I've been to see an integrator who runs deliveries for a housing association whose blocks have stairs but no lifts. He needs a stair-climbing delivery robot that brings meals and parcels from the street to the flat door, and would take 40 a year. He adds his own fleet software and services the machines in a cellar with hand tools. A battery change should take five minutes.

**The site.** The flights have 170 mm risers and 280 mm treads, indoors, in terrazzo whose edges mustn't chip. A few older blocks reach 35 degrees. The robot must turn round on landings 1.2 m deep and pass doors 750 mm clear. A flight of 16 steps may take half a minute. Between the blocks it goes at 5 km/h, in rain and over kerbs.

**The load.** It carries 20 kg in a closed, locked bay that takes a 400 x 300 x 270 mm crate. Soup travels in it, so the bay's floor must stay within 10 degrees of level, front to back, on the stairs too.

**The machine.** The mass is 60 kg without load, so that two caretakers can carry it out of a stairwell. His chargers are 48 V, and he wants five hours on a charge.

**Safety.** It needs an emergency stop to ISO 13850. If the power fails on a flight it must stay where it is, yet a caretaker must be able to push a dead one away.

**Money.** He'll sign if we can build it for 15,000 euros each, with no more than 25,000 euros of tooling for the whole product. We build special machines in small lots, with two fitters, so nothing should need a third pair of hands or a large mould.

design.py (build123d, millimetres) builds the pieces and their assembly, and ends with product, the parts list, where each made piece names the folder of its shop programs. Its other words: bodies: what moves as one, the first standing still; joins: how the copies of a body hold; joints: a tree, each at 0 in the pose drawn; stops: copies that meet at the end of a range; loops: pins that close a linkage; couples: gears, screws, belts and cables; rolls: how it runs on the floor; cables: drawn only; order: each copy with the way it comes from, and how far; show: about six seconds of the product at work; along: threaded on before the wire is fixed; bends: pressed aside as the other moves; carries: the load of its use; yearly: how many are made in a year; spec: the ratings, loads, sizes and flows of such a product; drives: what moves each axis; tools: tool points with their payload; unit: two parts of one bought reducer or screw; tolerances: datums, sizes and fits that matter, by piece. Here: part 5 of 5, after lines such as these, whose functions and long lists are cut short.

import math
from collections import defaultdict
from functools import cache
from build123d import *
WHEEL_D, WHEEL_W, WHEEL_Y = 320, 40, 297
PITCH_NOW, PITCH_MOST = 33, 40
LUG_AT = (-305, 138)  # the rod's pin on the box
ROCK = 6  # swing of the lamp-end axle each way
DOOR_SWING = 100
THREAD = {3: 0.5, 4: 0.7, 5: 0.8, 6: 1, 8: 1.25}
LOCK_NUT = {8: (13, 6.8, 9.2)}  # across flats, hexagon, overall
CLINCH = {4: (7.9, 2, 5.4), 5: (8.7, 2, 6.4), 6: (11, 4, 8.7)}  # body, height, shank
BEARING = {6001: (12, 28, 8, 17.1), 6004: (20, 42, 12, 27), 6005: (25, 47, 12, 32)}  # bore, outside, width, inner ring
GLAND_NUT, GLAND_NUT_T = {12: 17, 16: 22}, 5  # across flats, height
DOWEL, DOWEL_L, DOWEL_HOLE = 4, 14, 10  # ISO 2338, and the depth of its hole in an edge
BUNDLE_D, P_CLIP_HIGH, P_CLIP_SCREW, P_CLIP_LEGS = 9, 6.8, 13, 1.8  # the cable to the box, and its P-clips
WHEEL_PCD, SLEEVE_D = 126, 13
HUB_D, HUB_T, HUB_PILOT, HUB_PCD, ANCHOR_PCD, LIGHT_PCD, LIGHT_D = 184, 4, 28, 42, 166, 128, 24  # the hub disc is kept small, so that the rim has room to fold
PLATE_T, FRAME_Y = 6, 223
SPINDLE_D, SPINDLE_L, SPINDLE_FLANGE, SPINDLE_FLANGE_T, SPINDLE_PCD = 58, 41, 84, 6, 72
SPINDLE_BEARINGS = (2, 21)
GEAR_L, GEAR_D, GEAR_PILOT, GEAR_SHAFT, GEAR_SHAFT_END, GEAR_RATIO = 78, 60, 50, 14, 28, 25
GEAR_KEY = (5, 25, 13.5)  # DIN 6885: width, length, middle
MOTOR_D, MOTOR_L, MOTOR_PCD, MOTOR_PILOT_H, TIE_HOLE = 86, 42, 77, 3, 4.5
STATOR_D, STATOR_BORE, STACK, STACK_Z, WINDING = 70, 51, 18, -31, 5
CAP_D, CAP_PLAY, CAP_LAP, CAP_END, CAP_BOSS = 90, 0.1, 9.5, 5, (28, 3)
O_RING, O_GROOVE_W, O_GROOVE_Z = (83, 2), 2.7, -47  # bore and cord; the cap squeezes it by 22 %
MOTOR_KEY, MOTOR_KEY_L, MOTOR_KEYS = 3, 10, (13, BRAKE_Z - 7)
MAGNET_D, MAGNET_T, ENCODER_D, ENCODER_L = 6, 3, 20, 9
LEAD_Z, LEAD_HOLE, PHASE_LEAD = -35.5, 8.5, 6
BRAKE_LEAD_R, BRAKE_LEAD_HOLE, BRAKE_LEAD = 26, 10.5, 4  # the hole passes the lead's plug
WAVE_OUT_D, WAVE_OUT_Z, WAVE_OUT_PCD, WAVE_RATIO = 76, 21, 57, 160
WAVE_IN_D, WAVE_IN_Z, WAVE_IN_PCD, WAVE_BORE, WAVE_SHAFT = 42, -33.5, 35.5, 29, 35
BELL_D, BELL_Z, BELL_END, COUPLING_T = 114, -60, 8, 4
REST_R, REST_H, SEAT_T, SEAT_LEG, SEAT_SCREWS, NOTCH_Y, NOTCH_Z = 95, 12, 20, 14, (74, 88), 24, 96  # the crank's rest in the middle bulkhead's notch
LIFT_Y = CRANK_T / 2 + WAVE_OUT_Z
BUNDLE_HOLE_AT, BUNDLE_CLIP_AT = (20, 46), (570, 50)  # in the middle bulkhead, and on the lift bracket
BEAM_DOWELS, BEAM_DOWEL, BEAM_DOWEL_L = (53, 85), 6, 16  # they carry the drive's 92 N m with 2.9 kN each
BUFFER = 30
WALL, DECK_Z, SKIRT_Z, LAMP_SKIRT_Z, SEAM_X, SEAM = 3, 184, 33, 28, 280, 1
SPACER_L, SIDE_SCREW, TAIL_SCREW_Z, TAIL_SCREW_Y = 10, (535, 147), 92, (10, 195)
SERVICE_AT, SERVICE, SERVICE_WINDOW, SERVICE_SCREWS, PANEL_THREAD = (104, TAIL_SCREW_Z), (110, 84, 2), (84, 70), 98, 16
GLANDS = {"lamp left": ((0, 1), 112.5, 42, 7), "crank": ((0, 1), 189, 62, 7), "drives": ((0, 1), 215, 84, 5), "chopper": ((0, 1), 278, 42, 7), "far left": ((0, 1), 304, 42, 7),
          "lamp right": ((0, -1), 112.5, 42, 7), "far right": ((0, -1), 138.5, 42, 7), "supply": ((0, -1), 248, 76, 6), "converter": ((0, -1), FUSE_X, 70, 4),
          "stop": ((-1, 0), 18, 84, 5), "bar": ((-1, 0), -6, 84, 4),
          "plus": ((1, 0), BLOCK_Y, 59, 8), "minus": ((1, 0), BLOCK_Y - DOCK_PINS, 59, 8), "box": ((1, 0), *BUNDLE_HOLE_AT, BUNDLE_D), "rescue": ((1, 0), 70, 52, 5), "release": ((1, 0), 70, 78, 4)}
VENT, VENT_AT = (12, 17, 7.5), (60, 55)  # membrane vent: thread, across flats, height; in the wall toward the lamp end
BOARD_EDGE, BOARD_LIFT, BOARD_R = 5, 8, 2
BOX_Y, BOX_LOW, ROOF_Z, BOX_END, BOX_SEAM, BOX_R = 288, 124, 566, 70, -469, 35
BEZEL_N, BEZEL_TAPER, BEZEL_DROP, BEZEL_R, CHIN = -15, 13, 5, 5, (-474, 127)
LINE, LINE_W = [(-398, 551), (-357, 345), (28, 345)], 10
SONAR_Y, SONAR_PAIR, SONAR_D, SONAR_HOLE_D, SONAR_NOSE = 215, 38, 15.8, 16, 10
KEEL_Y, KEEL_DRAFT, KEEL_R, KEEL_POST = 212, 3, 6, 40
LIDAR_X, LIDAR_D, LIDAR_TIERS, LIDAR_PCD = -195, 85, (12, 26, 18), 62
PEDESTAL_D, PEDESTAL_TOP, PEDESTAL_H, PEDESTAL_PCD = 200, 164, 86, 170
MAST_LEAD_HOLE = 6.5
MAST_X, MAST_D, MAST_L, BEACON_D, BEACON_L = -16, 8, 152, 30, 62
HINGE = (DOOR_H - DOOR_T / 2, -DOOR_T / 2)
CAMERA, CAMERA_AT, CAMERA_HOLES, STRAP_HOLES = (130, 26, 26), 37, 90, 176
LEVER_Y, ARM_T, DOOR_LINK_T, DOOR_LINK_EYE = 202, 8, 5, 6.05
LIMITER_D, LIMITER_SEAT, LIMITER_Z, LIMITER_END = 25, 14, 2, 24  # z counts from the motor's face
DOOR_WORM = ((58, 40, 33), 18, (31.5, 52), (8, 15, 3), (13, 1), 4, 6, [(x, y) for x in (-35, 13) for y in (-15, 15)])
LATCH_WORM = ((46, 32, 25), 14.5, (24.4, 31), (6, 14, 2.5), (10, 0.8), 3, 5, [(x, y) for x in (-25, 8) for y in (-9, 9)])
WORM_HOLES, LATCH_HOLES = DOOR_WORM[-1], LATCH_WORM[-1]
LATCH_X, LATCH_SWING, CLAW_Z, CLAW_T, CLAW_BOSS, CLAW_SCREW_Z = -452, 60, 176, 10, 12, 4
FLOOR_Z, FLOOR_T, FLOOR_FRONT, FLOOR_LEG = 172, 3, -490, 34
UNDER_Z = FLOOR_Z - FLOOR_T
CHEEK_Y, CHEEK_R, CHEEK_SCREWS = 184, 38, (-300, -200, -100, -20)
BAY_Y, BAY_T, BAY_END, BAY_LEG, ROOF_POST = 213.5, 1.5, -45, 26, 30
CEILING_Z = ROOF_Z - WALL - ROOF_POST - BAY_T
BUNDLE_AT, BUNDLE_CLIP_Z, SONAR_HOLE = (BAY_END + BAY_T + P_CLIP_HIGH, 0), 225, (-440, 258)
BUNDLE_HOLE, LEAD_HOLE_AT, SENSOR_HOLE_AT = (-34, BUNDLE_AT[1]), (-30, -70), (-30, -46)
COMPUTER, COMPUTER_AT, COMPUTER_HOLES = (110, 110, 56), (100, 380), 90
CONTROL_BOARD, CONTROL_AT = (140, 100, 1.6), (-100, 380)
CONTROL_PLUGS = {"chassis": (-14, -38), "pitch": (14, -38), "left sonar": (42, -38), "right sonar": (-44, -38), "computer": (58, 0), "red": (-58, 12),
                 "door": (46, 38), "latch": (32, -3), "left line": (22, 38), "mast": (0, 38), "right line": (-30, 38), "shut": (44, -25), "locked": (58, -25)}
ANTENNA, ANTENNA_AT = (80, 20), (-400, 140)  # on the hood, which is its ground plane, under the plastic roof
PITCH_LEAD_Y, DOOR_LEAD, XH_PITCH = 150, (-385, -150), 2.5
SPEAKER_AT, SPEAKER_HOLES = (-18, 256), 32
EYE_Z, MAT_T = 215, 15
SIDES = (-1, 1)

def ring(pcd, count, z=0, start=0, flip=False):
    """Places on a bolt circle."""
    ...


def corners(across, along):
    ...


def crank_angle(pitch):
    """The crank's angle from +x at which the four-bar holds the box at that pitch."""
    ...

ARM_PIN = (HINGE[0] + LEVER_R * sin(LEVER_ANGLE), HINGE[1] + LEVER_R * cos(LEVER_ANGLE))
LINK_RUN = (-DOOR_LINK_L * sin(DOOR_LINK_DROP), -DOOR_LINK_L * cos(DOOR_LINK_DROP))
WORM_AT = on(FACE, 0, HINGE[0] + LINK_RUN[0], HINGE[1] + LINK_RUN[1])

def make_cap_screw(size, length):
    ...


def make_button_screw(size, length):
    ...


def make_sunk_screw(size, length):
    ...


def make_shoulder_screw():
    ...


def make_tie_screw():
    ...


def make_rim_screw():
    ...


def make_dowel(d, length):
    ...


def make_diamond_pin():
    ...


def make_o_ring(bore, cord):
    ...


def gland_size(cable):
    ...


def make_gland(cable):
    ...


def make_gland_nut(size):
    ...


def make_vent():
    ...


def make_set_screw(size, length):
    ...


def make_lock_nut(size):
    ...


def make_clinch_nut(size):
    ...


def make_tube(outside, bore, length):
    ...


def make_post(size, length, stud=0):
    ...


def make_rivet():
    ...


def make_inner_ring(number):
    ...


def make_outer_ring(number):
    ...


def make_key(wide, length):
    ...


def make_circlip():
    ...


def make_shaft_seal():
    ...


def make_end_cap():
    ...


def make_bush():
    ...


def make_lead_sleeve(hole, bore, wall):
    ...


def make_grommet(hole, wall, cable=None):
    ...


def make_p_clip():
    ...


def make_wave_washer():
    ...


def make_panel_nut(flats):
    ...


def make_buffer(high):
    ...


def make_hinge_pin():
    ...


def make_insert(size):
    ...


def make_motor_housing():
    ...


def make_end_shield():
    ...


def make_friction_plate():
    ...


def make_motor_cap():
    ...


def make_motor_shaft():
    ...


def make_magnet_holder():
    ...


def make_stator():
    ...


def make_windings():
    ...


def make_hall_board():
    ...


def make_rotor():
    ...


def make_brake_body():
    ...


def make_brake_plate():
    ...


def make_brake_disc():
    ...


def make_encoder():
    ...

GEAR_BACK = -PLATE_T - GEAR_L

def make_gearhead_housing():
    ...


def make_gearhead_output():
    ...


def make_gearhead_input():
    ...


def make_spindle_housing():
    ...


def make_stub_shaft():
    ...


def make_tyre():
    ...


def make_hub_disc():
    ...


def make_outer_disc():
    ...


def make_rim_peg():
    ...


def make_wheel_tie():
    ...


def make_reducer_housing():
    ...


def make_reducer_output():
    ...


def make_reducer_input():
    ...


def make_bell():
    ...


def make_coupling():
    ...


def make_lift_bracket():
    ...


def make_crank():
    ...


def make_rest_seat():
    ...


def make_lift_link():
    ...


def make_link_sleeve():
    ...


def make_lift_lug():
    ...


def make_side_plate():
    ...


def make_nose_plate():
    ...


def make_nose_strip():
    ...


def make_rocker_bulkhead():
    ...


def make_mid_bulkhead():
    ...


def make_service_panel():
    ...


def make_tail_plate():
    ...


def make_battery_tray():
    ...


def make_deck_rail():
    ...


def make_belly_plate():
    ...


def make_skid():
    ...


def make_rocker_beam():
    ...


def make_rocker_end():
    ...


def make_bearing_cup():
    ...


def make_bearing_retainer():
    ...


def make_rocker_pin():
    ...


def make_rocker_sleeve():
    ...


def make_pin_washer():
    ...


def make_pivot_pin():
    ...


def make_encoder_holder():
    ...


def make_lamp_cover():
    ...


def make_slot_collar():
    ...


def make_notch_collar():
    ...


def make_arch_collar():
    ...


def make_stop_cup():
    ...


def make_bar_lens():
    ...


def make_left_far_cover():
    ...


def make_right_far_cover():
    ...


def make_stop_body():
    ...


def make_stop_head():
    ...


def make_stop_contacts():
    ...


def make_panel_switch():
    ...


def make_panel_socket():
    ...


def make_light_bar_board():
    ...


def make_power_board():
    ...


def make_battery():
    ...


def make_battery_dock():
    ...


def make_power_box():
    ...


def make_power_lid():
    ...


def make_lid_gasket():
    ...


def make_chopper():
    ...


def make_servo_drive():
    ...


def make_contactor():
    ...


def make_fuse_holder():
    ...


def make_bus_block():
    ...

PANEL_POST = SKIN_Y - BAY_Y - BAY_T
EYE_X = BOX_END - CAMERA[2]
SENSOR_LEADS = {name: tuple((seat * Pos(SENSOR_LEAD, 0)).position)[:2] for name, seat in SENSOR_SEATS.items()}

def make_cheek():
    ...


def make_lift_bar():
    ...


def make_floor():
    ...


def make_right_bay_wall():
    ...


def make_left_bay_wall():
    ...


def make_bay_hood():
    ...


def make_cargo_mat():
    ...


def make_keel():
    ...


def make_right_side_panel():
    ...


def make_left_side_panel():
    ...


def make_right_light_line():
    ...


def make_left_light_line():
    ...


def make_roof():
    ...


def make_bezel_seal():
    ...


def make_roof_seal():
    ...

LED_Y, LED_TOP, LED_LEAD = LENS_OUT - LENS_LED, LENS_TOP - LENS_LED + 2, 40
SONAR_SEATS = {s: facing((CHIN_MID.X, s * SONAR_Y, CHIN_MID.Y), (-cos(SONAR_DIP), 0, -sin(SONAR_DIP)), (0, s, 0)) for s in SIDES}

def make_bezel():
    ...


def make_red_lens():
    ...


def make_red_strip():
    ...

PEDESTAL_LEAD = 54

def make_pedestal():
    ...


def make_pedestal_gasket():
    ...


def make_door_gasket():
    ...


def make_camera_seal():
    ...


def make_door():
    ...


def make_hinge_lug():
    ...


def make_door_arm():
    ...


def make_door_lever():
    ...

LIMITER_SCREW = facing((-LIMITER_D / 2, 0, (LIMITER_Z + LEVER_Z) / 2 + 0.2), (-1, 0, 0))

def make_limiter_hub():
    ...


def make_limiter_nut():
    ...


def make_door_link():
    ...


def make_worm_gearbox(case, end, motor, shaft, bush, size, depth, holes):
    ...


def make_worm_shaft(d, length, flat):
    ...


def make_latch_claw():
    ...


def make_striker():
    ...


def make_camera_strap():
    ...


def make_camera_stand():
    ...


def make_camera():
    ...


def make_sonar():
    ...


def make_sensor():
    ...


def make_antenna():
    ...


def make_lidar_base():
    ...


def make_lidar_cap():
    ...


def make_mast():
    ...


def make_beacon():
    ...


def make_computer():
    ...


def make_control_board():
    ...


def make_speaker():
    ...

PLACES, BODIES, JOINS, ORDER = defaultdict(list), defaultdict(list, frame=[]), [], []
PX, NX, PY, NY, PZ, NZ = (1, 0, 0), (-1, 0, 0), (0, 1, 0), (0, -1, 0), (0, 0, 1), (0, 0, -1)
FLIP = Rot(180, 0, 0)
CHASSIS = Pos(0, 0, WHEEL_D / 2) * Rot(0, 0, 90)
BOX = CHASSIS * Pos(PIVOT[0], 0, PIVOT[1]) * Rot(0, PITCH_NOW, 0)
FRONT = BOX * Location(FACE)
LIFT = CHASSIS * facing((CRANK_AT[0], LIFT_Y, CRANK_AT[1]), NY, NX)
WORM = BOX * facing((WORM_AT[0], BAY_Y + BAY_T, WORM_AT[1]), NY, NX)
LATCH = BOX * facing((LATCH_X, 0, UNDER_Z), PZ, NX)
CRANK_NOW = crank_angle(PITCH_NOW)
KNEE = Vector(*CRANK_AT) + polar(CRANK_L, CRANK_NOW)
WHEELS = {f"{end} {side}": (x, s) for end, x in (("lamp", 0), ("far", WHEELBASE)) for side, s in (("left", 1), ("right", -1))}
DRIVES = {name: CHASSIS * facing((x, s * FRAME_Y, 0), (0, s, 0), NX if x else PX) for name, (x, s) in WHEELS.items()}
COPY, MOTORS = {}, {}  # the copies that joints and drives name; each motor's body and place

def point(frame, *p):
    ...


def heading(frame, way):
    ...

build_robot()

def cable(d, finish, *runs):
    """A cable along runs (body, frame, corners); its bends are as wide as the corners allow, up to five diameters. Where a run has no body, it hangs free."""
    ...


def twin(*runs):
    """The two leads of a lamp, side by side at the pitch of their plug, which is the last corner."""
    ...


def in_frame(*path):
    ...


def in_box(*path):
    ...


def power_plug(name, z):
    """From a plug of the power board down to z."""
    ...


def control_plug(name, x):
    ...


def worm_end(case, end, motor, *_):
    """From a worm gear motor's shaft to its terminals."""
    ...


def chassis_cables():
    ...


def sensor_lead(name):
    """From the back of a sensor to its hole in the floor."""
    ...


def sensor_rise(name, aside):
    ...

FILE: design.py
def box_cables():
    attic, top, bottom = CEILING_Z + 17, COMPUTER_AT[1] + COMPUTER[1] / 2, COMPUTER_AT[1] - COMPUTER[1] / 2
    lidar, motor_end = ROOF_Z + PEDESTAL_H, WORM_AT[0] + worm_end(*DOOR_WORM)
    foot, (hole_x, hole_y), (lead_x, lead_y) = lidar + sum(LIDAR_TIERS) + 4, BUNDLE_AT, LEAD_HOLE_AT
    clip, latch_end, latch_z = (LIFT_Y - P_CLIP_HIGH, BUNDLE_CLIP_AT[1]), LATCH_X + worm_end(*LATCH_WORM), UNDER_Z - LATCH_WORM[0][2] / 2
    cables = [
        cable(BUNDLE_D, "black", in_frame(*power_plug("box", BUNDLE_HOLE_AT[1]), (500, *BUNDLE_HOLE_AT), (BUNDLE_CLIP_AT[0] - 20, *clip), (618, *clip), (618, clip[0], 79)),
              (None, CHASSIS, (618, clip[0], 100)), (None, BOX, (hole_x, hole_y, -20)), in_box((hole_x, hole_y, 12), (hole_x, hole_y, BUNDLE_CLIP_Z + 36), (28, -60, 292), *control_plug("chassis", 28))),
        cable(3, "grey", in_box((0, CHEEK_Y - 9, 0), (0, PITCH_LEAD_Y, 0), (hole_x, PITCH_LEAD_Y, 0), (hole_x, PITCH_LEAD_Y, 70), (-16, 0, 105), (lead_x + 1.8, lead_y, 130), (lead_x + 1.8, lead_y, 240),
                                *control_plug("pitch", -15))),
        cable(3, "black", in_box((latch_end, 0, latch_z), (latch_end + 18, 0, latch_z), (latch_end + 18, lead_y, 138), (-300, lead_y, 138), (lead_x - 1.8, lead_y, 150), (lead_x - 1.8, lead_y, 300),
                                 (-5, lead_y, 330), *control_plug("latch", -5))),
        cable(3, "grey", sensor_lead("shut"), in_box((*SENSOR_LEADS["shut"], 154), (-369, -60, 154), (-357, -60, 138), (-300, -60, 138), *sensor_rise("shut", -1.8))),
        cable(3, "grey", sensor_lead("locked"), in_box((*SENSOR_LEADS["locked"], 150), (-358, 10, 150), (-358, -52, 138), (-100, -52, 138), *sensor_rise("locked", 1.8))),
        cable(5, "black", in_box(*[(x, ANTENNA_AT[1], attic - 8) for x in (ANTENNA_AT[0] + ANTENNA[0] / 2, -22)], (-22, ANTENNA_AT[1], top))),
        cable(6, "black", in_box(*control_plug("computer", -12)[::-1], (-12, COMPUTER_AT[0] - COMPUTER[0] / 2, COMPUTER_AT[1]))),
        cable(6, "blue", in_box((LIDAR_X, 0, lidar), (LIDAR_X, 0, attic), (-22, 80, attic), (-22, 80, top))),
        *twin(in_box((LIDAR_X + MAST_X, 8, foot), (LIDAR_X + MAST_X, 20, foot), (LIDAR_X, PEDESTAL_LEAD, foot), (LIDAR_X, PEDESTAL_LEAD, lidar - 20), (LIDAR_X, 20, ROOF_Z + 20), (LIDAR_X, 20, attic + 7),
                                (-10, CONTROL_AT[0], attic + 7), *control_plug("mast", -10))),
        cable(4, "black", in_box((motor_end, 232, WORM_AT[1]), (motor_end + 30, 232, WORM_AT[1]), (-260, 255, 475), (0, 255, 475), (0, -52, 475), *control_plug("door", 0))),
        *twin(("box", FRONT, (LED_Y, LED_LEAD, BEZEL_N), (LED_Y, LED_LEAD, -70)), in_box((-40, -262, 260), (-10, -240, 392), *control_plug("red", -10))),
        cable(4, "black", ("door", FRONT, (55, CAMERA_AT + CAMERA[1] / 2, -20), (55, 80, -20), (150, 180, -20), (150, 270, -24), (150, 290, -50)), ("box", FRONT, (150, 230, -90), (150, 270, -130)),
              in_box((*DOOR_LEAD, CEILING_Z - 40), (*DOOR_LEAD, CEILING_Z + 4), (*DOOR_LEAD, attic + 3), (-310, -94, attic - 8), (-25, 120, attic - 8), (-25, 120, top))),
        cable(4, "black", in_box((EYE_X + 12, 40, EYE_Z + CAMERA[1] / 2), (EYE_X + 12, 40, 285), (-15, 100, 285), (-15, 100, bottom))),
        cable(3, "black", in_box((*SPEAKER_AT, FLOOR_Z + 18), (*SPEAKER_AT, 290), (-15, 135, 290), (-15, 135, bottom))),
    ]
    for side, s in (("left", 1), ("right", -1)):
        x, y = SONAR_HOLE[0], s * SONAR_HOLE[1]
        sonar = "box", BOX * SONAR_SEATS[s], *[(0, 0, -SONAR_NOSE - back) for back in (12, 26)]
        cables += [
            cable(3, "grey", sonar, in_box((x, y, 148), (x, y, 190), (-40, s * 250, 190), (0, s * 240, 262), (0, CONTROL_AT[0] + CONTROL_PLUGS[f"{side} sonar"][0], 262), *control_plug(f"{side} sonar", 0))),
            *twin(in_box(*[(LINE[-1][0], s * across, LINE[-1][1]) for across in (BOX_Y - 10, 255)], (20, s * 250, 450), (10, CONTROL_AT[0] + CONTROL_PLUGS[f"{side} line"][0], 450), *control_plug(f"{side} line", 10))),
        ]
    return cables


CABLES = chassis_cables() + box_cables()

if __name__ == "__main__":
    assembly = Compound(children=[
        *[place * make_mid_bulkhead() for place in PLACES["Mid bulkhead"]],  # Mid bulkhead
        *[place * make_dowel(DOWEL, DOWEL_L) for place in PLACES["Dowel"]],  # Dowel
        *[place * make_diamond_pin() for place in PLACES["Diamond pin"]],  # Diamond pin
        *[place * make_rest_seat() for place in PLACES["Rest seat"]],  # Rest seat
        *[place * make_buffer(REST_H) for place in PLACES["Rest pad"]],  # Rest pad
        *[place * make_battery_dock() for place in PLACES["Battery dock"]],  # Battery dock
        *[place * make_p_clip() for place in PLACES["P-clip"]],  # P-clip
        *[place * make_lift_bracket() for place in PLACES["Lift bracket"]],  # Lift bracket
        *[place * make_reducer_housing() for place in PLACES["Reducer housing"]],  # Reducer housing
        *[place * make_reducer_output() for place in PLACES["Reducer output"]],  # Reducer output
        *[place * make_reducer_input() for place in PLACES["Reducer input"]],  # Reducer input
        *[place * make_coupling() for place in PLACES["Coupling"]],  # Coupling
        *[place * make_bell() for place in PLACES["Bell"]],  # Bell
        *[place * make_motor_housing() for place in PLACES["Motor housing"]],  # Motor housing
        *[place * make_stator() for place in PLACES["Stator"]],  # Stator
        *[place * make_windings() for place in PLACES["Windings"]],  # Windings
        *[place * make_hall_board() for place in PLACES["Hall board"]],  # Hall board
        *[place * make_motor_shaft() for place in PLACES["Motor shaft"]],  # Motor shaft
        *[place * make_rotor() for place in PLACES["Rotor"]],  # Rotor
        *[place * make_inner_ring(6001) for place in PLACES["Bearing 6001 inner ring"]],  # Bearing 6001 inner ring
        *[place * make_outer_ring(6001) for place in PLACES["Bearing 6001 outer ring"]],  # Bearing 6001 outer ring
        *[place * make_key(MOTOR_KEY, MOTOR_KEY_L) for place in PLACES["Motor key"]],  # Motor key
        *[place * make_magnet_holder() for place in PLACES["Magnet holder"]],  # Magnet holder
        *[place * make_tube(MAGNET_D, 0, MAGNET_T) for place in PLACES["Encoder magnet"]],  # Encoder magnet
        *[place * make_wave_washer() for place in PLACES["Wave washer"]],  # Wave washer
        *[place * make_end_shield() for place in PLACES["End shield"]],  # End shield
        *[place * make_o_ring(*O_RING) for place in PLACES["O-ring"]],  # O-ring
        *[place * make_friction_plate() for place in PLACES["Friction plate"]],  # Friction plate
        *[place * make_brake_body() for place in PLACES["Brake body"]],  # Brake body
        *[place * make_brake_plate() for place in PLACES["Brake plate"]],  # Brake plate
        *[place * make_brake_disc() for place in PLACES["Brake disc"]],  # Brake disc
        *[place * make_motor_cap() for place in PLACES["Motor cap"]],  # Motor cap
        *[place * make_encoder() for place in PLACES["Encoder"]],  # Encoder
        *[place * make_lead_sleeve(LEAD_HOLE, PHASE_LEAD, 5) for place in PLACES["Motor grommet"]],  # Motor grommet
        *[place * make_lead_sleeve(BRAKE_LEAD_HOLE, BRAKE_LEAD, CAP_END) for place in PLACES["Brake grommet"]],  # Brake grommet
        *[place * make_lead_sleeve(MAST_LEAD_HOLE, 4.2, WALL) for place in PLACES["Small grommet"]],  # Small grommet
        *[place * make_crank() for place in PLACES["Crank"]],  # Crank
        *[place * make_bush() for place in PLACES["Link bush"]],  # Link bush
        *[place * make_link_sleeve() for place in PLACES["Link sleeve"]],  # Link sleeve
        *[place * make_tail_plate() for place in PLACES["Tail plate"]],  # Tail plate
        *[place * make_battery_tray() for place in PLACES["Battery tray"]],  # Battery tray
        *[place * make_service_panel() for place in PLACES["Service panel"]],  # Service panel
        *[place * make_panel_socket() for place in PLACES["Charging socket"]],  # Charging socket
        *[place * make_panel_nut(19) for place in PLACES["Charging socket nut"]],  # Charging socket nut
        *[place * make_panel_switch() for place in PLACES["Main switch"]],  # Main switch
        *[place * make_panel_nut(18) for place in PLACES["Main switch nut"]],  # Main switch nut
        *[place * make_panel_socket() for place in PLACES["Rescue socket"]],  # Rescue socket
        *[place * make_panel_nut(19) for place in PLACES["Rescue socket nut"]],  # Rescue socket nut
        *[place * make_panel_switch() for place in PLACES["Release switch"]],  # Release switch
        *[place * make_panel_nut(18) for place in PLACES["Release switch nut"]],  # Release switch nut
        *[place * make_post(4, SPACER_L, 8) for place in PLACES["Cover post"]],  # Cover post
        *[place * make_side_plate() for place in PLACES["Side plate"]],  # Side plate
        *[place * make_spindle_housing() for place in PLACES["Spindle housing"]],  # Spindle housing
        *[place * make_inner_ring(6005) for place in PLACES["Bearing 6005 inner ring"]],  # Bearing 6005 inner ring
        *[place * make_outer_ring(6005) for place in PLACES["Bearing 6005 outer ring"]],  # Bearing 6005 outer ring
        *[place * make_shaft_seal() for place in PLACES["Shaft seal"]],  # Shaft seal
        *[place * make_end_cap() for place in PLACES["End cap"]],  # End cap
        *[place * make_stub_shaft() for place in PLACES["Stub shaft"]],  # Stub shaft
        *[place * make_circlip() for place in PLACES["Circlip"]],  # Circlip
        *[place * make_gearhead_housing() for place in PLACES["Gearhead housing"]],  # Gearhead housing
        *[place * make_gearhead_output() for place in PLACES["Gearhead output"]],  # Gearhead output
        *[place * make_gearhead_input() for place in PLACES["Gearhead input"]],  # Gearhead input
        *[place * make_key(*GEAR_KEY[:2]) for place in PLACES["Gearhead key"]],  # Gearhead key
        *[place * make_servo_drive() for place in PLACES["Servo drive"]],  # Servo drive
        *[place * make_servo_drive() for place in PLACES["Converter"]],  # Converter
        *[place * make_rocker_bulkhead() for place in PLACES["Rocker bulkhead"]],  # Rocker bulkhead
        *[place * make_bearing_cup() for place in PLACES["Bearing cup"]],  # Bearing cup
        *[place * make_inner_ring(6004) for place in PLACES["Bearing 6004 inner ring"]],  # Bearing 6004 inner ring
        *[place * make_outer_ring(6004) for place in PLACES["Bearing 6004 outer ring"]],  # Bearing 6004 outer ring
        *[place * make_bearing_retainer() for place in PLACES["Bearing retainer"]],  # Bearing retainer
        *[place * make_rocker_beam() for place in PLACES["Rocker beam"]],  # Rocker beam
        *[place * make_dowel(BEAM_DOWEL, BEAM_DOWEL_L) for place in PLACES["Beam dowel"]],  # Beam dowel
        *[place * make_rocker_end() for place in PLACES["Rocker end"]],  # Rocker end
        *[place * make_rocker_pin() for place in PLACES["Rocker pin"]],  # Rocker pin
        *[place * make_rocker_sleeve() for place in PLACES["Rocker sleeve"]],  # Rocker sleeve
        *[place * make_nose_plate() for place in PLACES["Nose plate"]],  # Nose plate
        *[place * make_nose_strip() for place in PLACES["Nose strip"]],  # Nose strip
        *[place * make_pin_washer() for place in PLACES["Pin washer"]],  # Pin washer
        *[place * make_deck_rail() for place in PLACES["Deck rail"]],  # Deck rail
        *[place * make_buffer(BUFFER) for place in PLACES["Rocker buffer"]],  # Rocker buffer
        *[place * make_belly_plate() for place in PLACES["Belly plate"]],  # Belly plate

        *[place * make_chopper() for place in PLACES["Brake chopper"]],  # Brake chopper
        *[place * make_power_box() for place in PLACES["Power box"]],  # Power box
        *[place * make_insert(3) for place in PLACES["Small insert"]],  # Small insert
        *[place * make_gland(4) for place in PLACES["Gland for 4 mm"]],  # Gland for 4 mm
        *[place * make_gland(5) for place in PLACES["Gland for 5 mm"]],  # Gland for 5 mm
        *[place * make_gland(6) for place in PLACES["Gland for 6 mm"]],  # Gland for 6 mm
        *[place * make_gland(7) for place in PLACES["Gland for 7 mm"]],  # Gland for 7 mm
        *[place * make_gland(8) for place in PLACES["Gland for 8 mm"]],  # Gland for 8 mm
        *[place * make_gland(9) for place in PLACES["Gland for 9 mm"]],  # Gland for 9 mm
        *[place * make_gland_nut(12) for place in PLACES["Gland nut M12"]],  # Gland nut M12
        *[place * make_gland_nut(16) for place in PLACES["Gland nut M16"]],  # Gland nut M16
        *[place * make_vent() for place in PLACES["Vent"]],  # Vent
        *[place * make_lid_gasket() for place in PLACES["Lid gasket"]],  # Lid gasket
        *[place * make_power_lid() for place in PLACES["Power lid"]],  # Power lid
        *[place * make_clinch_nut(4) for place in PLACES["Clinch nut M4"]],  # Clinch nut M4
        *[place * make_clinch_nut(5) for place in PLACES["Clinch nut M5"]],  # Clinch nut M5
        *[place * make_tube(4.2, 3, BOARD_LIFT) for place in PLACES["Board standoff"]],  # Board standoff
        *[place * make_power_board() for place in PLACES["Power board"]],  # Power board
        *[place * make_fuse_holder() for place in PLACES["Fuse holder"]],  # Fuse holder
        *[place * make_contactor() for place in PLACES["Contactor"]],  # Contactor
        *[place * make_bus_block() for place in PLACES["Bus block"]],  # Bus block
        *[place * make_battery() for place in PLACES["Battery"]],  # Battery
        *[place * make_skid() for place in PLACES["Skid"]],  # Skid
        *[place * make_lamp_cover() for place in PLACES["Lamp cover"]],  # Lamp cover
        *[place * make_slot_collar() for place in PLACES["Slot collar"]],  # Slot collar
        *[place * make_notch_collar() for place in PLACES["Notch collar"]],  # Notch collar
        *[place * make_arch_collar() for place in PLACES["Arch collar"]],  # Arch collar
        *[place * make_stop_cup() for place in PLACES["Stop cup"]],  # Stop cup
        *[place * make_bar_lens() for place in PLACES["Bar lens"]],  # Bar lens
        *[place * make_light_bar_board() for place in PLACES["Light bar board"]],  # Light bar board
        *[place * make_stop_body() for place in PLACES["Stop button body"]],  # Stop button body
        *[place * make_stop_head() for place in PLACES["Stop button head"]],  # Stop button head
        *[place * make_tube(29, 22, 6) for place in PLACES["Stop button nut"]],  # Stop button nut
        *[place * make_stop_contacts() for place in PLACES["Stop button contacts"]],  # Stop button contacts
        *[place * make_floor() for place in PLACES["Floor"]],  # Floor
        *[place * make_grommet(20, FLOOR_T) for place in PLACES["Bundle grommet"]],  # Bundle grommet
        *[place * make_grommet(12, FLOOR_T) for place in PLACES["Lead grommet"]],  # Lead grommet
        *[place * make_worm_gearbox(*LATCH_WORM) for place in PLACES["Latch gearbox"]],  # Latch gearbox
        *[place * make_worm_shaft(*LATCH_WORM[3]) for place in PLACES["Latch motor shaft"]],  # Latch motor shaft
        *[place * make_sensor() for place in PLACES["Proximity sensor"]],  # Proximity sensor
        *[place * make_cheek() for place in PLACES["Cheek"]],  # Cheek
        *[place * make_encoder_holder() for place in PLACES["Encoder holder"]],  # Encoder holder
        *[place * make_lift_bar() for place in PLACES["Lift bar"]],  # Lift bar
        *[place * make_lift_lug() for place in PLACES["Lift lug"]],  # Lift lug
        *[place * make_lift_link() for place in PLACES["Lift link"]],  # Lift link
        *[place * make_lock_nut(8) for place in PLACES["Lock nut M8"]],  # Lock nut M8
        *[place * make_post(4, KEEL_POST, 6) for place in PLACES["Keel post"]],  # Keel post
        *[place * make_keel() for place in PLACES["Keel"]],  # Keel
        *[place * make_right_bay_wall() for place in PLACES["Right bay wall"]],  # Right bay wall
        *[place * make_left_bay_wall() for place in PLACES["Left bay wall"]],  # Left bay wall
        *[place * make_post(4, PANEL_POST) for place in PLACES["Panel post"]],  # Panel post
        *[place * make_bezel() for place in PLACES["Bezel"]],  # Bezel
        *[place * make_sonar() for place in PLACES["Sonar"]],  # Sonar
        *[place * make_bezel_seal() for place in PLACES["Bezel seal"]],  # Bezel seal
        *[place * make_red_strip() for place in PLACES["Red strip"]],  # Red strip
        *[place * make_door() for place in PLACES["Door"]],  # Door
        *[place * make_insert(4) for place in PLACES["Threaded insert"]],  # Threaded insert
        *[place * make_door_gasket() for place in PLACES["Door gasket"]],  # Door gasket
        *[place * make_camera_seal() for place in PLACES["Camera seal"]],  # Camera seal
        *[place * make_camera() for place in PLACES["Depth camera"]],  # Depth camera
        *[place * make_camera_strap() for place in PLACES["Camera strap"]],  # Camera strap
        *[place * make_door_arm() for place in PLACES["Door arm"]],  # Door arm
        *[place * make_striker() for place in PLACES["Striker"]],  # Striker
        *[place * make_hinge_pin() for place in PLACES["Hinge pin"]],  # Hinge pin
        *[place * make_hinge_lug() for place in PLACES["Hinge lug"]],  # Hinge lug
        *[place * make_red_lens() for place in PLACES["Red lens"]],  # Red lens
        *[place * make_worm_gearbox(*DOOR_WORM) for place in PLACES["Door gearbox"]],  # Door gearbox
        *[place * make_worm_shaft(*DOOR_WORM[3]) for place in PLACES["Door motor shaft"]],  # Door motor shaft
        *[place * make_limiter_hub() for place in PLACES["Limiter hub"]],  # Limiter hub
        *[place * make_door_lever() for place in PLACES["Door lever"]],  # Door lever
        *[place * make_limiter_nut() for place in PLACES["Limiter nut"]],  # Limiter nut
        *[place * make_set_screw(4, 8) for place in PLACES["Set screw"]],  # Set screw
        *[place * make_door_link() for place in PLACES["Door link"]],  # Door link
        *[place * make_shoulder_screw() for place in PLACES["Shoulder screw"]],  # Shoulder screw
        *[place * make_latch_claw() for place in PLACES["Latch claw"]],  # Latch claw
        *[place * make_cargo_mat() for place in PLACES["Cargo mat"]],  # Cargo mat
        *[place * make_bay_hood() for place in PLACES["Bay hood"]],  # Bay hood
        *[place * make_post(4, ROOF_POST) for place in PLACES["Roof post"]],  # Roof post
        *[place * make_grommet(12, BAY_T, 4) for place in PLACES["Hood grommet"]],  # Hood grommet
        *[place * make_antenna() for place in PLACES["Antenna"]],  # Antenna
        *[place * make_control_board() for place in PLACES["Control board"]],  # Control board
        *[place * make_computer() for place in PLACES["Computer"]],  # Computer
        *[place * make_rivet() for place in PLACES["Rivet"]],  # Rivet
        *[place * make_speaker() for place in PLACES["Speaker"]],  # Speaker
        *[place * make_camera_stand() for place in PLACES["Camera stand"]],  # Camera stand
        *[place * make_roof() for place in PLACES["Roof"]],  # Roof
        *[place * make_roof_seal() for place in PLACES["Roof seal"]],  # Roof seal
        *[place * make_pedestal_gasket() for place in PLACES["Pedestal gasket"]],  # Pedestal gasket
        *[place * make_pedestal() for place in PLACES["Pedestal"]],  # Pedestal
        *[place * make_lidar_base() for place in PLACES["Lidar base"]],  # Lidar base
        *[place * make_tube(LIDAR_D - 6, 0, LIDAR_TIERS[1]) for place in PLACES["Lidar window"]],  # Lidar window
        *[place * make_lidar_cap() for place in PLACES["Lidar cap"]],  # Lidar cap
        *[place * make_mast() for place in PLACES["Mast"]],  # Mast
        *[place * make_beacon() for place in PLACES["Beacon"]],  # Beacon
        *[place * make_right_side_panel() for place in PLACES["Right side panel"]],  # Right side panel
        *[place * make_right_light_line() for place in PLACES["Right light line"]],  # Right light line
        *[place * make_left_side_panel() for place in PLACES["Left side panel"]],  # Left side panel
        *[place * make_left_light_line() for place in PLACES["Left light line"]],  # Left light line
        *[place * make_pivot_pin() for place in PLACES["Pivot pin"]],  # Pivot pin
        *[place * make_right_far_cover() for place in PLACES["Right far cover"]],  # Right far cover
        *[place * make_left_far_cover() for place in PLACES["Left far cover"]],  # Left far cover
        *[place * make_hub_disc() for place in PLACES["Hub disc"]],  # Hub disc
        *[place * make_clinch_nut(6) for place in PLACES["Clinch nut M6"]],  # Clinch nut M6
        *[place * make_tie_screw() for place in PLACES["Tie screw"]],  # Tie screw
        *[place * make_tyre() for place in PLACES["Tyre"]],  # Tyre
        *[place * make_tube(SLEEVE_D, 6.4, WHEEL_W) for place in PLACES["Wheel sleeve"]],  # Wheel sleeve
        *[place * make_rim_peg() for place in PLACES["Rim peg"]],  # Rim peg
        *[place * make_rim_screw() for place in PLACES["Rim screw"]],  # Rim screw
        *[place * make_wheel_tie() for place in PLACES["Wheel tie"]],  # Wheel tie
        *[place * make_outer_disc() for place in PLACES["Outer disc"]],  # Outer disc
        *[place * make_button_screw(3, 6) for place in PLACES["Button screw M3x6"]],  # Button screw M3x6
        *[place * make_button_screw(3, 10) for place in PLACES["Button screw M3x10"]],  # Button screw M3x10
        *[place * make_button_screw(4, 6) for place in PLACES["Button screw M4x6"]],  # Button screw M4x6
        *[place * make_button_screw(4, 8) for place in PLACES["Button screw M4x8"]],  # Button screw M4x8
        *[place * make_button_screw(4, 10) for place in PLACES["Button screw M4x10"]],  # Button screw M4x10
        *[place * make_button_screw(4, 12) for place in PLACES["Button screw M4x12"]],  # Button screw M4x12
        *[place * make_button_screw(4, 14) for place in PLACES["Button screw M4x14"]],  # Button screw M4x14
        *[place * make_button_screw(5, 6) for place in PLACES["Button screw M5x6"]],  # Button screw M5x6
        *[place * make_button_screw(5, 10) for place in PLACES["Button screw M5x10"]],  # Button screw M5x10
        *[place * make_button_screw(5, 12) for place in PLACES["Button screw M5x12"]],  # Button screw M5x12
        *[place * make_button_screw(5, 16) for place in PLACES["Button screw M5x16"]],  # Button screw M5x16
        *[place * make_button_screw(5, 20) for place in PLACES["Button screw M5x20"]],  # Button screw M5x20
        *[place * make_button_screw(6, 16) for place in PLACES["Button screw M6x16"]],  # Button screw M6x16
        *[place * make_button_screw(6, 20) for place in PLACES["Button screw M6x20"]],  # Button screw M6x20
        *[place * make_cap_screw(3, 6) for place in PLACES["Cap screw M3x6"]],  # Cap screw M3x6
        *[place * make_cap_screw(3, 8) for place in PLACES["Cap screw M3x8"]],  # Cap screw M3x8
        *[place * make_cap_screw(3, 16) for place in PLACES["Cap screw M3x16"]],  # Cap screw M3x16
        *[place * make_cap_screw(3, 55) for place in PLACES["Cap screw M3x55"]],  # Cap screw M3x55
        *[place * make_cap_screw(4, 8) for place in PLACES["Cap screw M4x8"]],  # Cap screw M4x8
        *[place * make_cap_screw(4, 10) for place in PLACES["Cap screw M4x10"]],  # Cap screw M4x10
        *[place * make_cap_screw(4, 12) for place in PLACES["Cap screw M4x12"]],  # Cap screw M4x12
        *[place * make_cap_screw(4, 16) for place in PLACES["Cap screw M4x16"]],  # Cap screw M4x16
        *[place * make_cap_screw(4, 30) for place in PLACES["Cap screw M4x30"]],  # Cap screw M4x30
        *[place * make_cap_screw(4, 45) for place in PLACES["Cap screw M4x45"]],  # Cap screw M4x45
        *[place * make_cap_screw(5, 12) for place in PLACES["Cap screw M5x12"]],  # Cap screw M5x12
        *[place * make_cap_screw(5, 20) for place in PLACES["Cap screw M5x20"]],  # Cap screw M5x20
        *[place * make_cap_screw(6, 10) for place in PLACES["Cap screw M6x10"]],  # Cap screw M6x10
        *[place * make_cap_screw(8, 16) for place in PLACES["Cap screw M8x16"]],  # Cap screw M8x16
        *[place * make_cap_screw(8, 50) for place in PLACES["Cap screw M8x50"]],  # Cap screw M8x50
        *[place * make_sunk_screw(5, 20) for place in PLACES["Sunk screw M5x20"]],  # Sunk screw M5x20
        *[place * make_sunk_screw(5, 30) for place in PLACES["Sunk screw M5x30"]],  # Sunk screw M5x30
        *[place * make_sunk_screw(6, 55) for place in PLACES["Sunk screw M6x55"]],  # Sunk screw M6x55
    ])


def made(material, finish, *names, **more):
    return {name: {"folder": name.lower().replace(" ", "_"), "material": material, "finish": finish, **more} for name in names}


def bought(name, material, finish, grams, *threads):
    return {"bought": name, "material": material, "finish": finish, "grams": grams, **({"threads": [t for some in threads for t in some]} if threads else {})}


def thread(size, depth, places, male=False, pitch=None):
    """Threads that run down from each place."""
    places = [p if isinstance(p, Location) else Pos(*p) for p in places]
    return [{"male": male, "d": size, "pitch": pitch or THREAD[size], "from": p.position, "to": point(p, 0, 0, -depth)} for p in places]


ALLOY, SHEET = "aluminium 6061-T6", "aluminium 5052-H32"
MOTOR = "frameless brushless motor 70 x 18, 48 V 8.2 A, 1.25 N m, 3.5 N m peak, 2400 rpm, Hall sensors"
BRAKE = "spring-applied brake 2.5 N m, 24 V, bore 10, 76 x 32, lead at the back"
GEARHEAD = "planetary gearbox 60, two stages, 25 to 1, 40 N m, shaft 14"
REDUCER = "high-torque strain wave reducer size 25 with crossed roller output bearing, 160 to 1, 87 N m, 229 N m peak"
DOOR_MOTOR = "self-locking worm gear motor 24 V 0.6 A, 10 rpm, 3.5 N m, 58 x 40, shaft 8 mm, with Hall sensor"
LATCH_MOTOR = "self-locking worm gear motor 24 V 0.15 A, 10 rpm, 1 N m, 46 x 32, shaft 6 mm, with Hall sensor"
LIMITER = "friction torque limiter, outside 25, bore 8 with flat, set to 5 N m"
SWITCHES = {"Main switch": "panel push button 16 mm, latching, flush, 3 A", "Release switch": "panel key switch 16 mm, sealed, 5 A, key out only when off"}
SOCKETS = {"Charging socket": "circular connector M12 L, 4 pins, panel, front mount, 63 V, 16 A", "Rescue socket": "circular connector M12 T, 4 pins, panel, front mount, 63 V, 12 A"}
STOP = "emergency stop button for a 22.3 hole, red head 40, turn to release, two NC contacts 10 A"
LIDAR = "spinning lidar 85 mm, 32 channels, 24 V 15 W, Ethernet"
MAST = "LED marker mast 24 V 1 W, M6 stud"
STANDARD = {"Cap": "ISO4762", "Button": "ISO7380", "Sunk": "ISO10642"}
SCREWS = {name: name.split(" screw ") for name in PLACES if " screw M" in name}

PIECES = {
    **made(ALLOY, "aluminium", "Crank", "Nose plate", "Lift bar", "Bearing cup", "Rocker sleeve", "Encoder holder", "Magnet holder", "Rest seat", "Nose strip", "Hinge lug", "Door arm", "Door lever", "Door link", "Latch claw", "Striker"),
    **made(ALLOY, "black anodised", "Side plate", "Rocker bulkhead", "Mid bulkhead", "Tail plate", "Lift bracket", "Deck rail", "Lift lug", "Cheek", "Bell", "Rocker beam"),
    **made("structural steel S355", "black zinc", "Rocker end"),  # the overhung wheel bends it across its lower screws
    **made(ALLOY, "black anodised", "Spindle housing", "Motor housing", "End shield", "Motor cap", "Hub disc", "Outer disc", "Rim peg"),
    **made(SHEET, "black anodised", "Belly plate", "Power lid"),
    **made(SHEET, "aluminium", "Floor", "Right bay wall", "Left bay wall", "Bay hood", "Camera strap", "Camera stand", "Service panel", "Battery tray"),
    **made("alloy steel 42CrMo4", "black zinc", "Stub shaft"),
    **made("alloy steel 42CrMo4", "blackened steel", "Motor shaft"),
    **made("steel C45", "blackened steel", "Coupling"),
    **made("stainless steel 303", "stainless steel", "Rocker pin", "Pivot pin", "Pin washer", "Link sleeve"),
    **made("stainless steel 304", "stainless steel", "Lift link", "Friction plate"),
    **made("rubber", "black rubber", "Tyre"),  # a polyurethane compound of 95 Shore A
    **made("fabric", "black fabric", "Wheel tie"),  # polyester belting
    **made("HDPE", "black plastic", "Skid"),
    **made("ABS", "white paint", "Lamp cover", "Right far cover", "Left far cover", "Keel", "Right side panel", "Left side panel", "Roof", "Bezel", "Door"),
    **made("ABS", "white plastic", "Slot collar", "Notch collar", "Arch collar", "Stop cup"),
    **made("PA12", "white paint", "Pedestal"),
    **made("PA12", "black plastic", "Power box"),
    **made("acrylic", "#ff7f7a plastic", "Red lens"),
    **made("acrylic", "#cfd6ff plastic", "Bar lens"),
    **made("foam", "black foam", "Door gasket", "Pedestal gasket", "Lid gasket", "Camera seal", "Cargo mat"),
    **made("FR4", "green", "Power board", "Control board", "Light bar board"),
    **made(ALLOY, "aluminium", "Bearing retainer"),
    **{name: {"bought": f"{STANDARD[kind]} {size}"} for name, (kind, size) in SCREWS.items()},
    "Sunk screw M6x55": {"bought": "ISO10642 M6x55", "finish": "stainless steel"},
    **{f"Bearing {number} {race} ring": {"bought": f"BEARING {number}"} for number in BEARING for race in ("inner", "outer")},
    **{f"Lock nut M{size}": {"bought": f"ISO7040 M{size}"} for size in LOCK_NUT},
    "Set screw": {"bought": "ISO4026 M4x8"},
    **{f"Clinch nut M{size}": {"bought": f"CLINCH M{size}"} for size in CLINCH},
    "Board standoff": {"bought": "STANDOFF M3x8"},
    "Threaded insert": {"bought": "INSERT M4x8"},
    "Small insert": {"bought": "INSERT M3x6"},
    "Dowel": {"bought": f"ISO2338 {DOWEL}x{DOWEL_L}"},
    "Beam dowel": {"bought": f"ISO2338 {BEAM_DOWEL}x{BEAM_DOWEL_L}"},
    "O-ring": {"bought": "ORING {}x{}".format(*O_RING)},
    **{f"Gland for {d} mm": bought(f"cable gland M{gland_size(d)} x 1.5, IP68, drawn tight on {d} mm", "PA6", "black plastic", gland_size(d) / 2 - 2, thread(gland_size(d), 8, [Pos()], True, 1.5))
       for *_, d in GLANDS.values()},
    **{f"Gland nut M{size}": bought(f"lock nut M{size} x 1.5 for a cable gland", "PA6", "black plastic", size / 8 - 0.7, thread(size, GLAND_NUT_T, [Pos()], False, 1.5)) for size in GLAND_NUT},
    "Vent": bought("screw-in membrane vent M12 x 1.5, IP68", "PA6", "black plastic", 2.5, thread(VENT[0], 8, [Pos()], True, 1.5)),
    "Rivet": {"bought": "RIVET 4x3"},
    "Encoder magnet": {"bought": "MAGNET 6x3"},
    "Diamond pin": bought("diamond locating pin, hardened, shank 4 p6 x 10, head 3.96 x 4", "alloy steel", "bright steel", 1.2),
    "Hinge pin": bought("grooved pin ISO 8745, 5 x 30, half length grooved, stainless", "stainless steel", "stainless steel", 4.6),
    "Shoulder screw": bought("shoulder screw 6 x 6, M5, 12.9", "alloy steel", "blackened steel", 5, thread(5, 7, [(0, 0, -6)], True)),
    "Roof post": bought("aluminium hexagon standoff M4 x 30, tapped both ends", "aluminium", "aluminium", 3, thread(4, 10, [Pos(0, 0, ROOF_POST), FLIP])),
    "Panel post": bought("aluminium hexagon standoff M4 x 70, tapped both ends", "aluminium", "aluminium", 7, thread(4, 10, [Pos(0, 0, PANEL_POST), FLIP])),
    "Cover post": bought("aluminium hexagon standoff M4 x 10, stud 8", "aluminium", "aluminium", 1.2, thread(4, 7, [(0, 0, SPACER_L)]), thread(4, 8, [Pos()], True)),
    "Keel post": bought("aluminium hexagon standoff M4 x 40, stud 6", "aluminium", "aluminium", 4, thread(4, 10, [(0, 0, KEEL_POST)]), thread(4, 6, [Pos()], True)),
    "Tie screw": bought("shoulder screw 5 x 4, M4, stainless", "stainless steel", "stainless steel", 2.3, thread(4, HUB_T, [Pos()], True)),
    "Rim screw": bought("flanged button head screw ISO 7380-2, M4 x 10, stainless", "stainless steel", "stainless steel", 1.6, thread(4, 10, [Pos()], True)),
    "Wheel sleeve": bought("round spacer M6 x 40, bore 6.4, outside 13, aluminium", "aluminium", "aluminium", 10.9),
    "Motor key": bought("key DIN 6885, 3 x 3 x 10", "steel C45", "bright steel", 0.66),
    "Gearhead key": bought("key DIN 6885, 5 x 5 x 25", "steel C45", "bright steel", 4.7),
    "Circlip": bought("circlip DIN 471 for a 25 shaft", "spring steel", "blackened steel", 1.8),
    "Shaft seal": bought("rotary shaft seal 30 x 47 x 7, type A, nbr", "rubber", "black rubber", 15.8),
    "End cap": bought("sealing end cap 20 x 4, nbr on a steel cup", "rubber", "black rubber", 2),
    "Motor grommet": bought("push-in rubber grommet 8.5, tight on a 6 mm cable", "rubber", "black rubber", 0.4),
    "Brake grommet": bought("split push-in rubber grommet 10.5, tight on a 4 mm cable", "rubber", "black rubber", 0.7),
    "Small grommet": bought("push-in rubber grommet 6.5 x 4.2", "rubber", "black rubber", 0.3),
    "Bundle grommet": bought("quick-fit rubber grommet, hole 20, bore 15, panel 3", "rubber", "black rubber", 1.8),
    "Lead grommet": bought("quick-fit rubber grommet, hole 12, bore 8, panel 3", "rubber", "black rubber", 0.8),
    "Hood grommet": bought("split rubber grommet, hole 12, tight on a 4 mm cable, panel 1.5", "rubber", "black rubber", 1),
    "P-clip": bought("rubber-lined steel cable clip for 9 mm, 12 wide, for an M5 screw", "zinc steel", "zinc steel", 6.2),
    "Wave washer": {**bought("wave spring washer for bearing 6001, 27.6 x 23 x 0.3, 40 N", "spring steel", "bright steel", 0.431), "flexible": True},
    "Link bush": bought("flanged plain bush 12 x 14 x 15, flange 20, plastic", "filled PA6", "dark grey plastic", 1.1),
    "Rocker buffer": bought("rubber buffer 30 x 30, stud M8 x 10", "rubber", "black rubber", 38, thread(8, 10, [Pos()], True)),
    "Rest pad": bought("polyurethane bumper 30 x 12, 95 Shore A, stud M8 x 10", "rubber", "black rubber", 22, thread(8, 10, [Pos()], True)),
    "Bezel seal": bought("EPDM T-section seal 14 x 3.7, self-adhesive, 1.3 m", "rubber EPDM", "dark grey rubber", 36),
    "Roof seal": bought("EPDM T-section seal 14 x 3.7, self-adhesive, 0.9 m", "rubber EPDM", "dark grey rubber", 25),
    "Stator": bought(MOTOR, "laminated silicon steel", "steel", 160.6),
    "Windings": bought(MOTOR, "copper, potted", "copper", 110),
    "Hall board": bought(MOTOR, "glass-epoxy board", "green", 2.9),
    "Rotor": bought(MOTOR, "steel ring with neodymium magnets", "nickel", 112.5),
    "Brake body": bought(BRAKE, "mild steel S235", "zinc steel", 471),
    "Brake plate": bought(BRAKE, "mild steel S235", "grey steel", 126),
    "Brake disc": bought(BRAKE, "steel hub, aluminium disc with linings", "black", 53),
    "Encoder": bought("magnetic angle encoder 20 x 9, 14 bit absolute, 5 V, potted", "aluminium", "black plastic", 8),
    "Gearhead housing": bought(GEARHEAD, "steel and aluminium", "black paint", 700, thread(5, 10, ring(SPINDLE_PCD, 4, -PLATE_T, 45)), thread(3, 10, ring(MOTOR_PCD, 4, GEAR_BACK, flip=True))),
    "Gearhead output": bought(GEARHEAD, "alloy steel", "bright steel", 280),
    "Gearhead input": bought(GEARHEAD, "alloy steel", "bright steel", 120),
    "Reducer housing": bought(REDUCER, "alloy steel", "grey steel", 1428),
    "Reducer output": bought(REDUCER, "bearing steel", "bright steel", 420, thread(4, 6, ring(WAVE_OUT_PCD, 12, WAVE_OUT_Z))),
    "Reducer input": bought(REDUCER, "alloy steel", "bright steel", 200, thread(3, 4.5, ring(WAVE_IN_PCD, 6, WAVE_IN_Z, flip=True))),
    "Door gearbox": bought(DOOR_MOTOR, "zinc alloy", "zinc alloy", 390, thread(4, 6, WORM_HOLES)),
    "Door motor shaft": bought(DOOR_MOTOR, "steel", "steel", 18.7),
    "Limiter hub": bought(LIMITER, "steel", "blackened steel", 33, thread(LIMITER_SEAT, 10, [(0, 0, LIMITER_END)], True, 1), thread(4, 8.5, [LIMITER_SCREW])),
    "Limiter nut": bought(LIMITER, "steel", "blackened steel", 19, thread(LIMITER_SEAT, 5, [(0, 0, LIMITER_END - 1)], False, 1)),
    "Latch gearbox": bought(LATCH_MOTOR, "zinc alloy", "zinc alloy", 147, thread(3, 5, LATCH_HOLES)),
    "Latch motor shaft": bought(LATCH_MOTOR, "steel", "steel", 8.6),
    **{name: bought(kind, "stainless steel 304", "stainless steel", 16, thread(PANEL_THREAD, 15, [Pos()], True, 1)) for name, kind in SWITCHES.items()},
    **{f"{name} nut": bought(kind, "nickel brass", "nickel", 2.4, thread(PANEL_THREAD, 3, [(0, 0, -SERVICE[2])], False, 1)) for name, kind in SWITCHES.items()},
    **{name: bought(kind, "brass, nickel plated", "nickel", 20.8, thread(PANEL_THREAD, 15, [Pos()], True, 1.5)) for name, kind in SOCKETS.items()},
    **{f"{name} nut": bought(kind, "brass, nickel plated", "nickel", 2.8, thread(PANEL_THREAD, 3, [(0, 0, -SERVICE[2])], False, 1.5)) for name, kind in SOCKETS.items()},
    "Battery": bought("sealed slide-in lithium-ion battery pack 48 V 20 Ah, 80 A peak, with protection board, thermistor, charging and switch inputs", "cells in an ABS case", "black plastic", 4800),
    "Battery dock": bought("sealed blind-mate battery connector 48 V 100 A, with charging and signal contacts", "PA6", "black plastic", 55),
    "Servo drive": bought("sealed servo drive IP67, 48 V, 12 A, 30 A peak, CANopen, Hall, encoder and brake release inputs, 24 V brake output", "aluminium", "black anodised", 160),
    "Converter": bought("sealed DC-DC converter IP67, 48 V to 24 V, 10 A", "aluminium", "aluminium", 240),
    "Brake chopper": bought("sealed shunt regulator 56 V with its 2.2 ohm resistor, 1.4 kW peak, 5 kJ", "aluminium", "black anodised", 250),
    "Contactor": bought("sealed DC contactor 48 V 100 A, coil 24 V 4 W, with mirror contact", "PA6", "black plastic", 190),
    "Fuse holder": bought("covered bolt-down fuse holder, three ways from one stud, with 58 V fuses of 70 A, 10 A and 2 A", "PA6", "black plastic", 50),
    "Bus block": bought("covered two-pole distribution block 100 A, with six 58 V 25 A blade fuses", "PA6", "black plastic", 100),
    "Stop button body": bought(STOP, "PA6", "black plastic", 14, thread(22, 12.5, [(0, 0, -0.5)], True, 1.5)),
    "Stop button head": bought(STOP, "PA6", "#c0281e plastic", 14),
    "Stop button nut": bought(STOP, "PA6", "grey plastic", 4, thread(22, 6, [(0, 0, 6)], False, 1.5)),
    "Stop button contacts": bought(STOP, "PA6", "grey plastic", 28),
    "Computer": bought("fanless embedded computer 24 V 30 W, with LTE, Wi-Fi, GNSS and audio", "aluminium", "black anodised", 750, thread(4, 8, [Pos(p) * FLIP for p in corners(COMPUTER_HOLES, COMPUTER_HOLES)])),
    "Depth camera": bought("stereo depth camera 130 x 26 x 26, USB 5 V 3 W", "aluminium", "black plastic", 110, thread(4, 8, [Pos(s * CAMERA_HOLES / 2, 0, -CAMERA[2]) * FLIP for s in SIDES])),
    "Sonar": bought("sealed ultrasonic range sensor 40 kHz, 5 V", "ABS", "dark grey plastic", 20),
    "Proximity sensor": bought("inductive proximity sensor 28 x 16 x 12, 5 V, 4 mm range on all metals", "PA6", "black plastic", 12),
    "Antenna": bought("self-adhesive puck antenna 80 x 20 for LTE, Wi-Fi and GNSS, with three coaxial leads in one sheath", "ABS", "black plastic", 90),
    "Speaker": bought("waterproof loudspeaker 40 x 40 x 18, 8 ohm, 3 W", "steel", "black plastic", 44),
    "Lidar base": bought(LIDAR, "aluminium", "dark grey paint", 150, thread(4, 8, ring(LIDAR_PCD, 4, 0, 45, flip=True))),
    "Lidar window": bought(LIDAR, "PC", "black plastic", 200),
    "Lidar cap": bought(LIDAR, "aluminium", "aluminium", 110, thread(6, 10, [(MAST_X, 0, LIDAR_TIERS[2])])),
    "Mast": bought(MAST, "aluminium", "light grey paint", 22, thread(6, 8, [Pos()], True)),
    "Beacon": bought(MAST, "PC", "#cfd6ff plastic", 25),
    "Red strip": bought("LED strip 24 V 6 W, red, 10 wide", "PVC", "red plastic", 40),
    "Right light line": bought("flexible LED light line 10 x 10, 24 V 4 W, blue-white", "PVC", "#cfd6ff plastic", 70),
    "Left light line": bought("flexible LED light line 10 x 10, 24 V 4 W, blue-white", "PVC", "#cfd6ff plastic", 70),
}


ALONG, ACROSS = heading(CHASSIS, PX), heading(CHASSIS, PY)


def hinge(name, carrier, moves, at, axis=ACROSS, **more):
    return {"name": name, "type": "hinge", "on": carrier, "moves": moves, "at": at, "axis": axis, **more}


CARRIER = {name: "frame" if x else "rocker" for name, (x, _) in WHEELS.items()}
CRANK_RANGE = [round(CRANK_NOW - crank_angle(pitch), 1) for pitch in (0, PITCH_MOST)]
LINK_END = (ARM_PIN[0] + LINK_RUN[0], ARM_PIN[1] + LINK_RUN[1])
WHEEL_DRIVE = {"rated": 29, "peak": 64, "speed": 576, "brake": True}  # 1.25 N m and 2400 rpm, 25 to 1 at 93 %; the gearbox limits the peak

product = {
    "name": "Stair-climbing delivery robot",
    "yearly": 40,
    "pieces": PIECES,
    "bodies": BODIES,
    "joins": JOINS,  # besides, every thread in metal that has no lock nut is set with medium thread locker
    "joints": [
        hinge("rocker", "frame", "rocker", CHASSIS.position, ALONG, range=[-ROCK, ROCK], holds_by="load"),  # nothing holds it: the ground sets it, through the wheels
        *[hinge(f"{name} {part}", CARRIER[name], f"{name} {part}", point(DRIVES[name], 0, 0, z)) for name in WHEELS for part, z in (("wheel", SPINDLE_BEARINGS[1]), ("rotor", GEAR_BACK + STACK_Z))],
        hinge("crank", "frame", "crank", point(LIFT, 0, 0, WAVE_OUT_Z), range=CRANK_RANGE),
        hinge("crank rotor", "frame", "crank rotor", point(LIFT, 0, 0, BELL_Z + STACK_Z)),
        hinge("knee", "crank", "rod", point(CHASSIS, KNEE.X, 0, KNEE.Y)),
        hinge("box pitch", "frame", "box", BOX.position),
        hinge("latch", "box", "latch", LATCH.position, heading(BOX, NZ), range=[0, LATCH_SWING]),
        hinge("door lever", "box", "door lever", WORM.position, range=[0, DOOR_SWING], after={"latch": LATCH_SWING}),
        hinge("door link", "door lever", "door link", point(FRONT, -LEVER_Y, *LINK_END)),
        hinge("door", "box", "door", point(FRONT, 0, *HINGE)),
    ],
    "loops": [
        {"between": ["rod", "box"], "at": point(BOX, LUG_AT[0], 0, LUG_AT[1]), "axis": ACROSS},
        {"between": ["door link", "door"], "at": point(FRONT, -LEVER_Y, *ARM_PIN), "axis": ACROSS},
    ],
    "stops": [
        *[{"joint": "rocker", "at": s * ROCK, "between": [COPY["beam"], COPY["buffer", s]]} for s in SIDES],
        {"joint": "crank", "at": CRANK_RANGE[0], "between": [COPY["crank"], COPY["rest"]]},
        {"joint": "latch", "at": 0, "between": [COPY["claw"], COPY["latch stop"]]},
    ],
    "bends": [[COPY["gasket"], COPY["bezel"]]],  # the foam is pressed flatter, not aside
    "couples": [
        *[{"follows": f"{name} rotor", "drive": f"{name} wheel", "ratio": GEAR_RATIO, "between": COPY[name, "gearing"], "unit": True} for name in WHEELS],
        {"follows": "crank rotor", "drive": "crank", "ratio": -WAVE_RATIO, "between": COPY["crank", "gearing"], "unit": True},
    ],
    "drives": [
        *[{"joint": f"{name} wheel", "by": COPY[name, "motor"], **WHEEL_DRIVE} for name in WHEELS],
        # The loaded box asks 78 N m at most, and 9 more to speed up; the reducer sets the rating, the drive's current limit the peak
        {"joint": "crank", "by": COPY["crank", "motor"], "rated": 87, "peak": 176, "speed": 90, "brake": True},
        {"joint": "door lever", "by": COPY["door", "motor"], "rated": 3.5, "peak": 5, "speed": 48, "brake": True},  # the limiter sets the peak; no brake: the worm locks itself
        {"joint": "latch", "by": COPY["latch", "motor"], "rated": 1, "peak": 2, "speed": 48, "brake": True},  # no brake: the worm locks itself
    ],
    "rolls": {"along": ALONG, "wheels": [[f"{name} wheel", COPY[name, "tyre"]] for name in WHEELS]},
    "tools": [{"on": COPY["floor"], "at": point(BOX, (FLOOR_FRONT + BAY_END) / 2, 0, FLOOR_Z + 100), "payload_kg": 20}],
    "carries": [{"on": [COPY["floor"]], "newtons": 200}],
    "tolerances": {"together": [["Rocker beam", "Rocker end"]]},  # both dowels carry the drive's torque, and would dent a slot
    "cables": CABLES,
    "order": ORDER,
    "show": [
        {"move": {"roll": 300, "crank": CRANK_RANGE[0]}, "seconds": 2},
        {"light": True, "move": {"latch": LATCH_SWING}, "seconds": 0.3},
        {"light": True, "move": {"door lever": DOOR_SWING}, "seconds": 1.3},
        {"move": {"door lever": 0}, "seconds": 1},
        {"move": {"latch": 0}, "seconds": 0.3},
        {"move": {"roll": 0, "crank": 0}, "seconds": 1.8},
    ],
    "spec": {"grams": 60000, "volts": 48, "run_hours": 5},
}
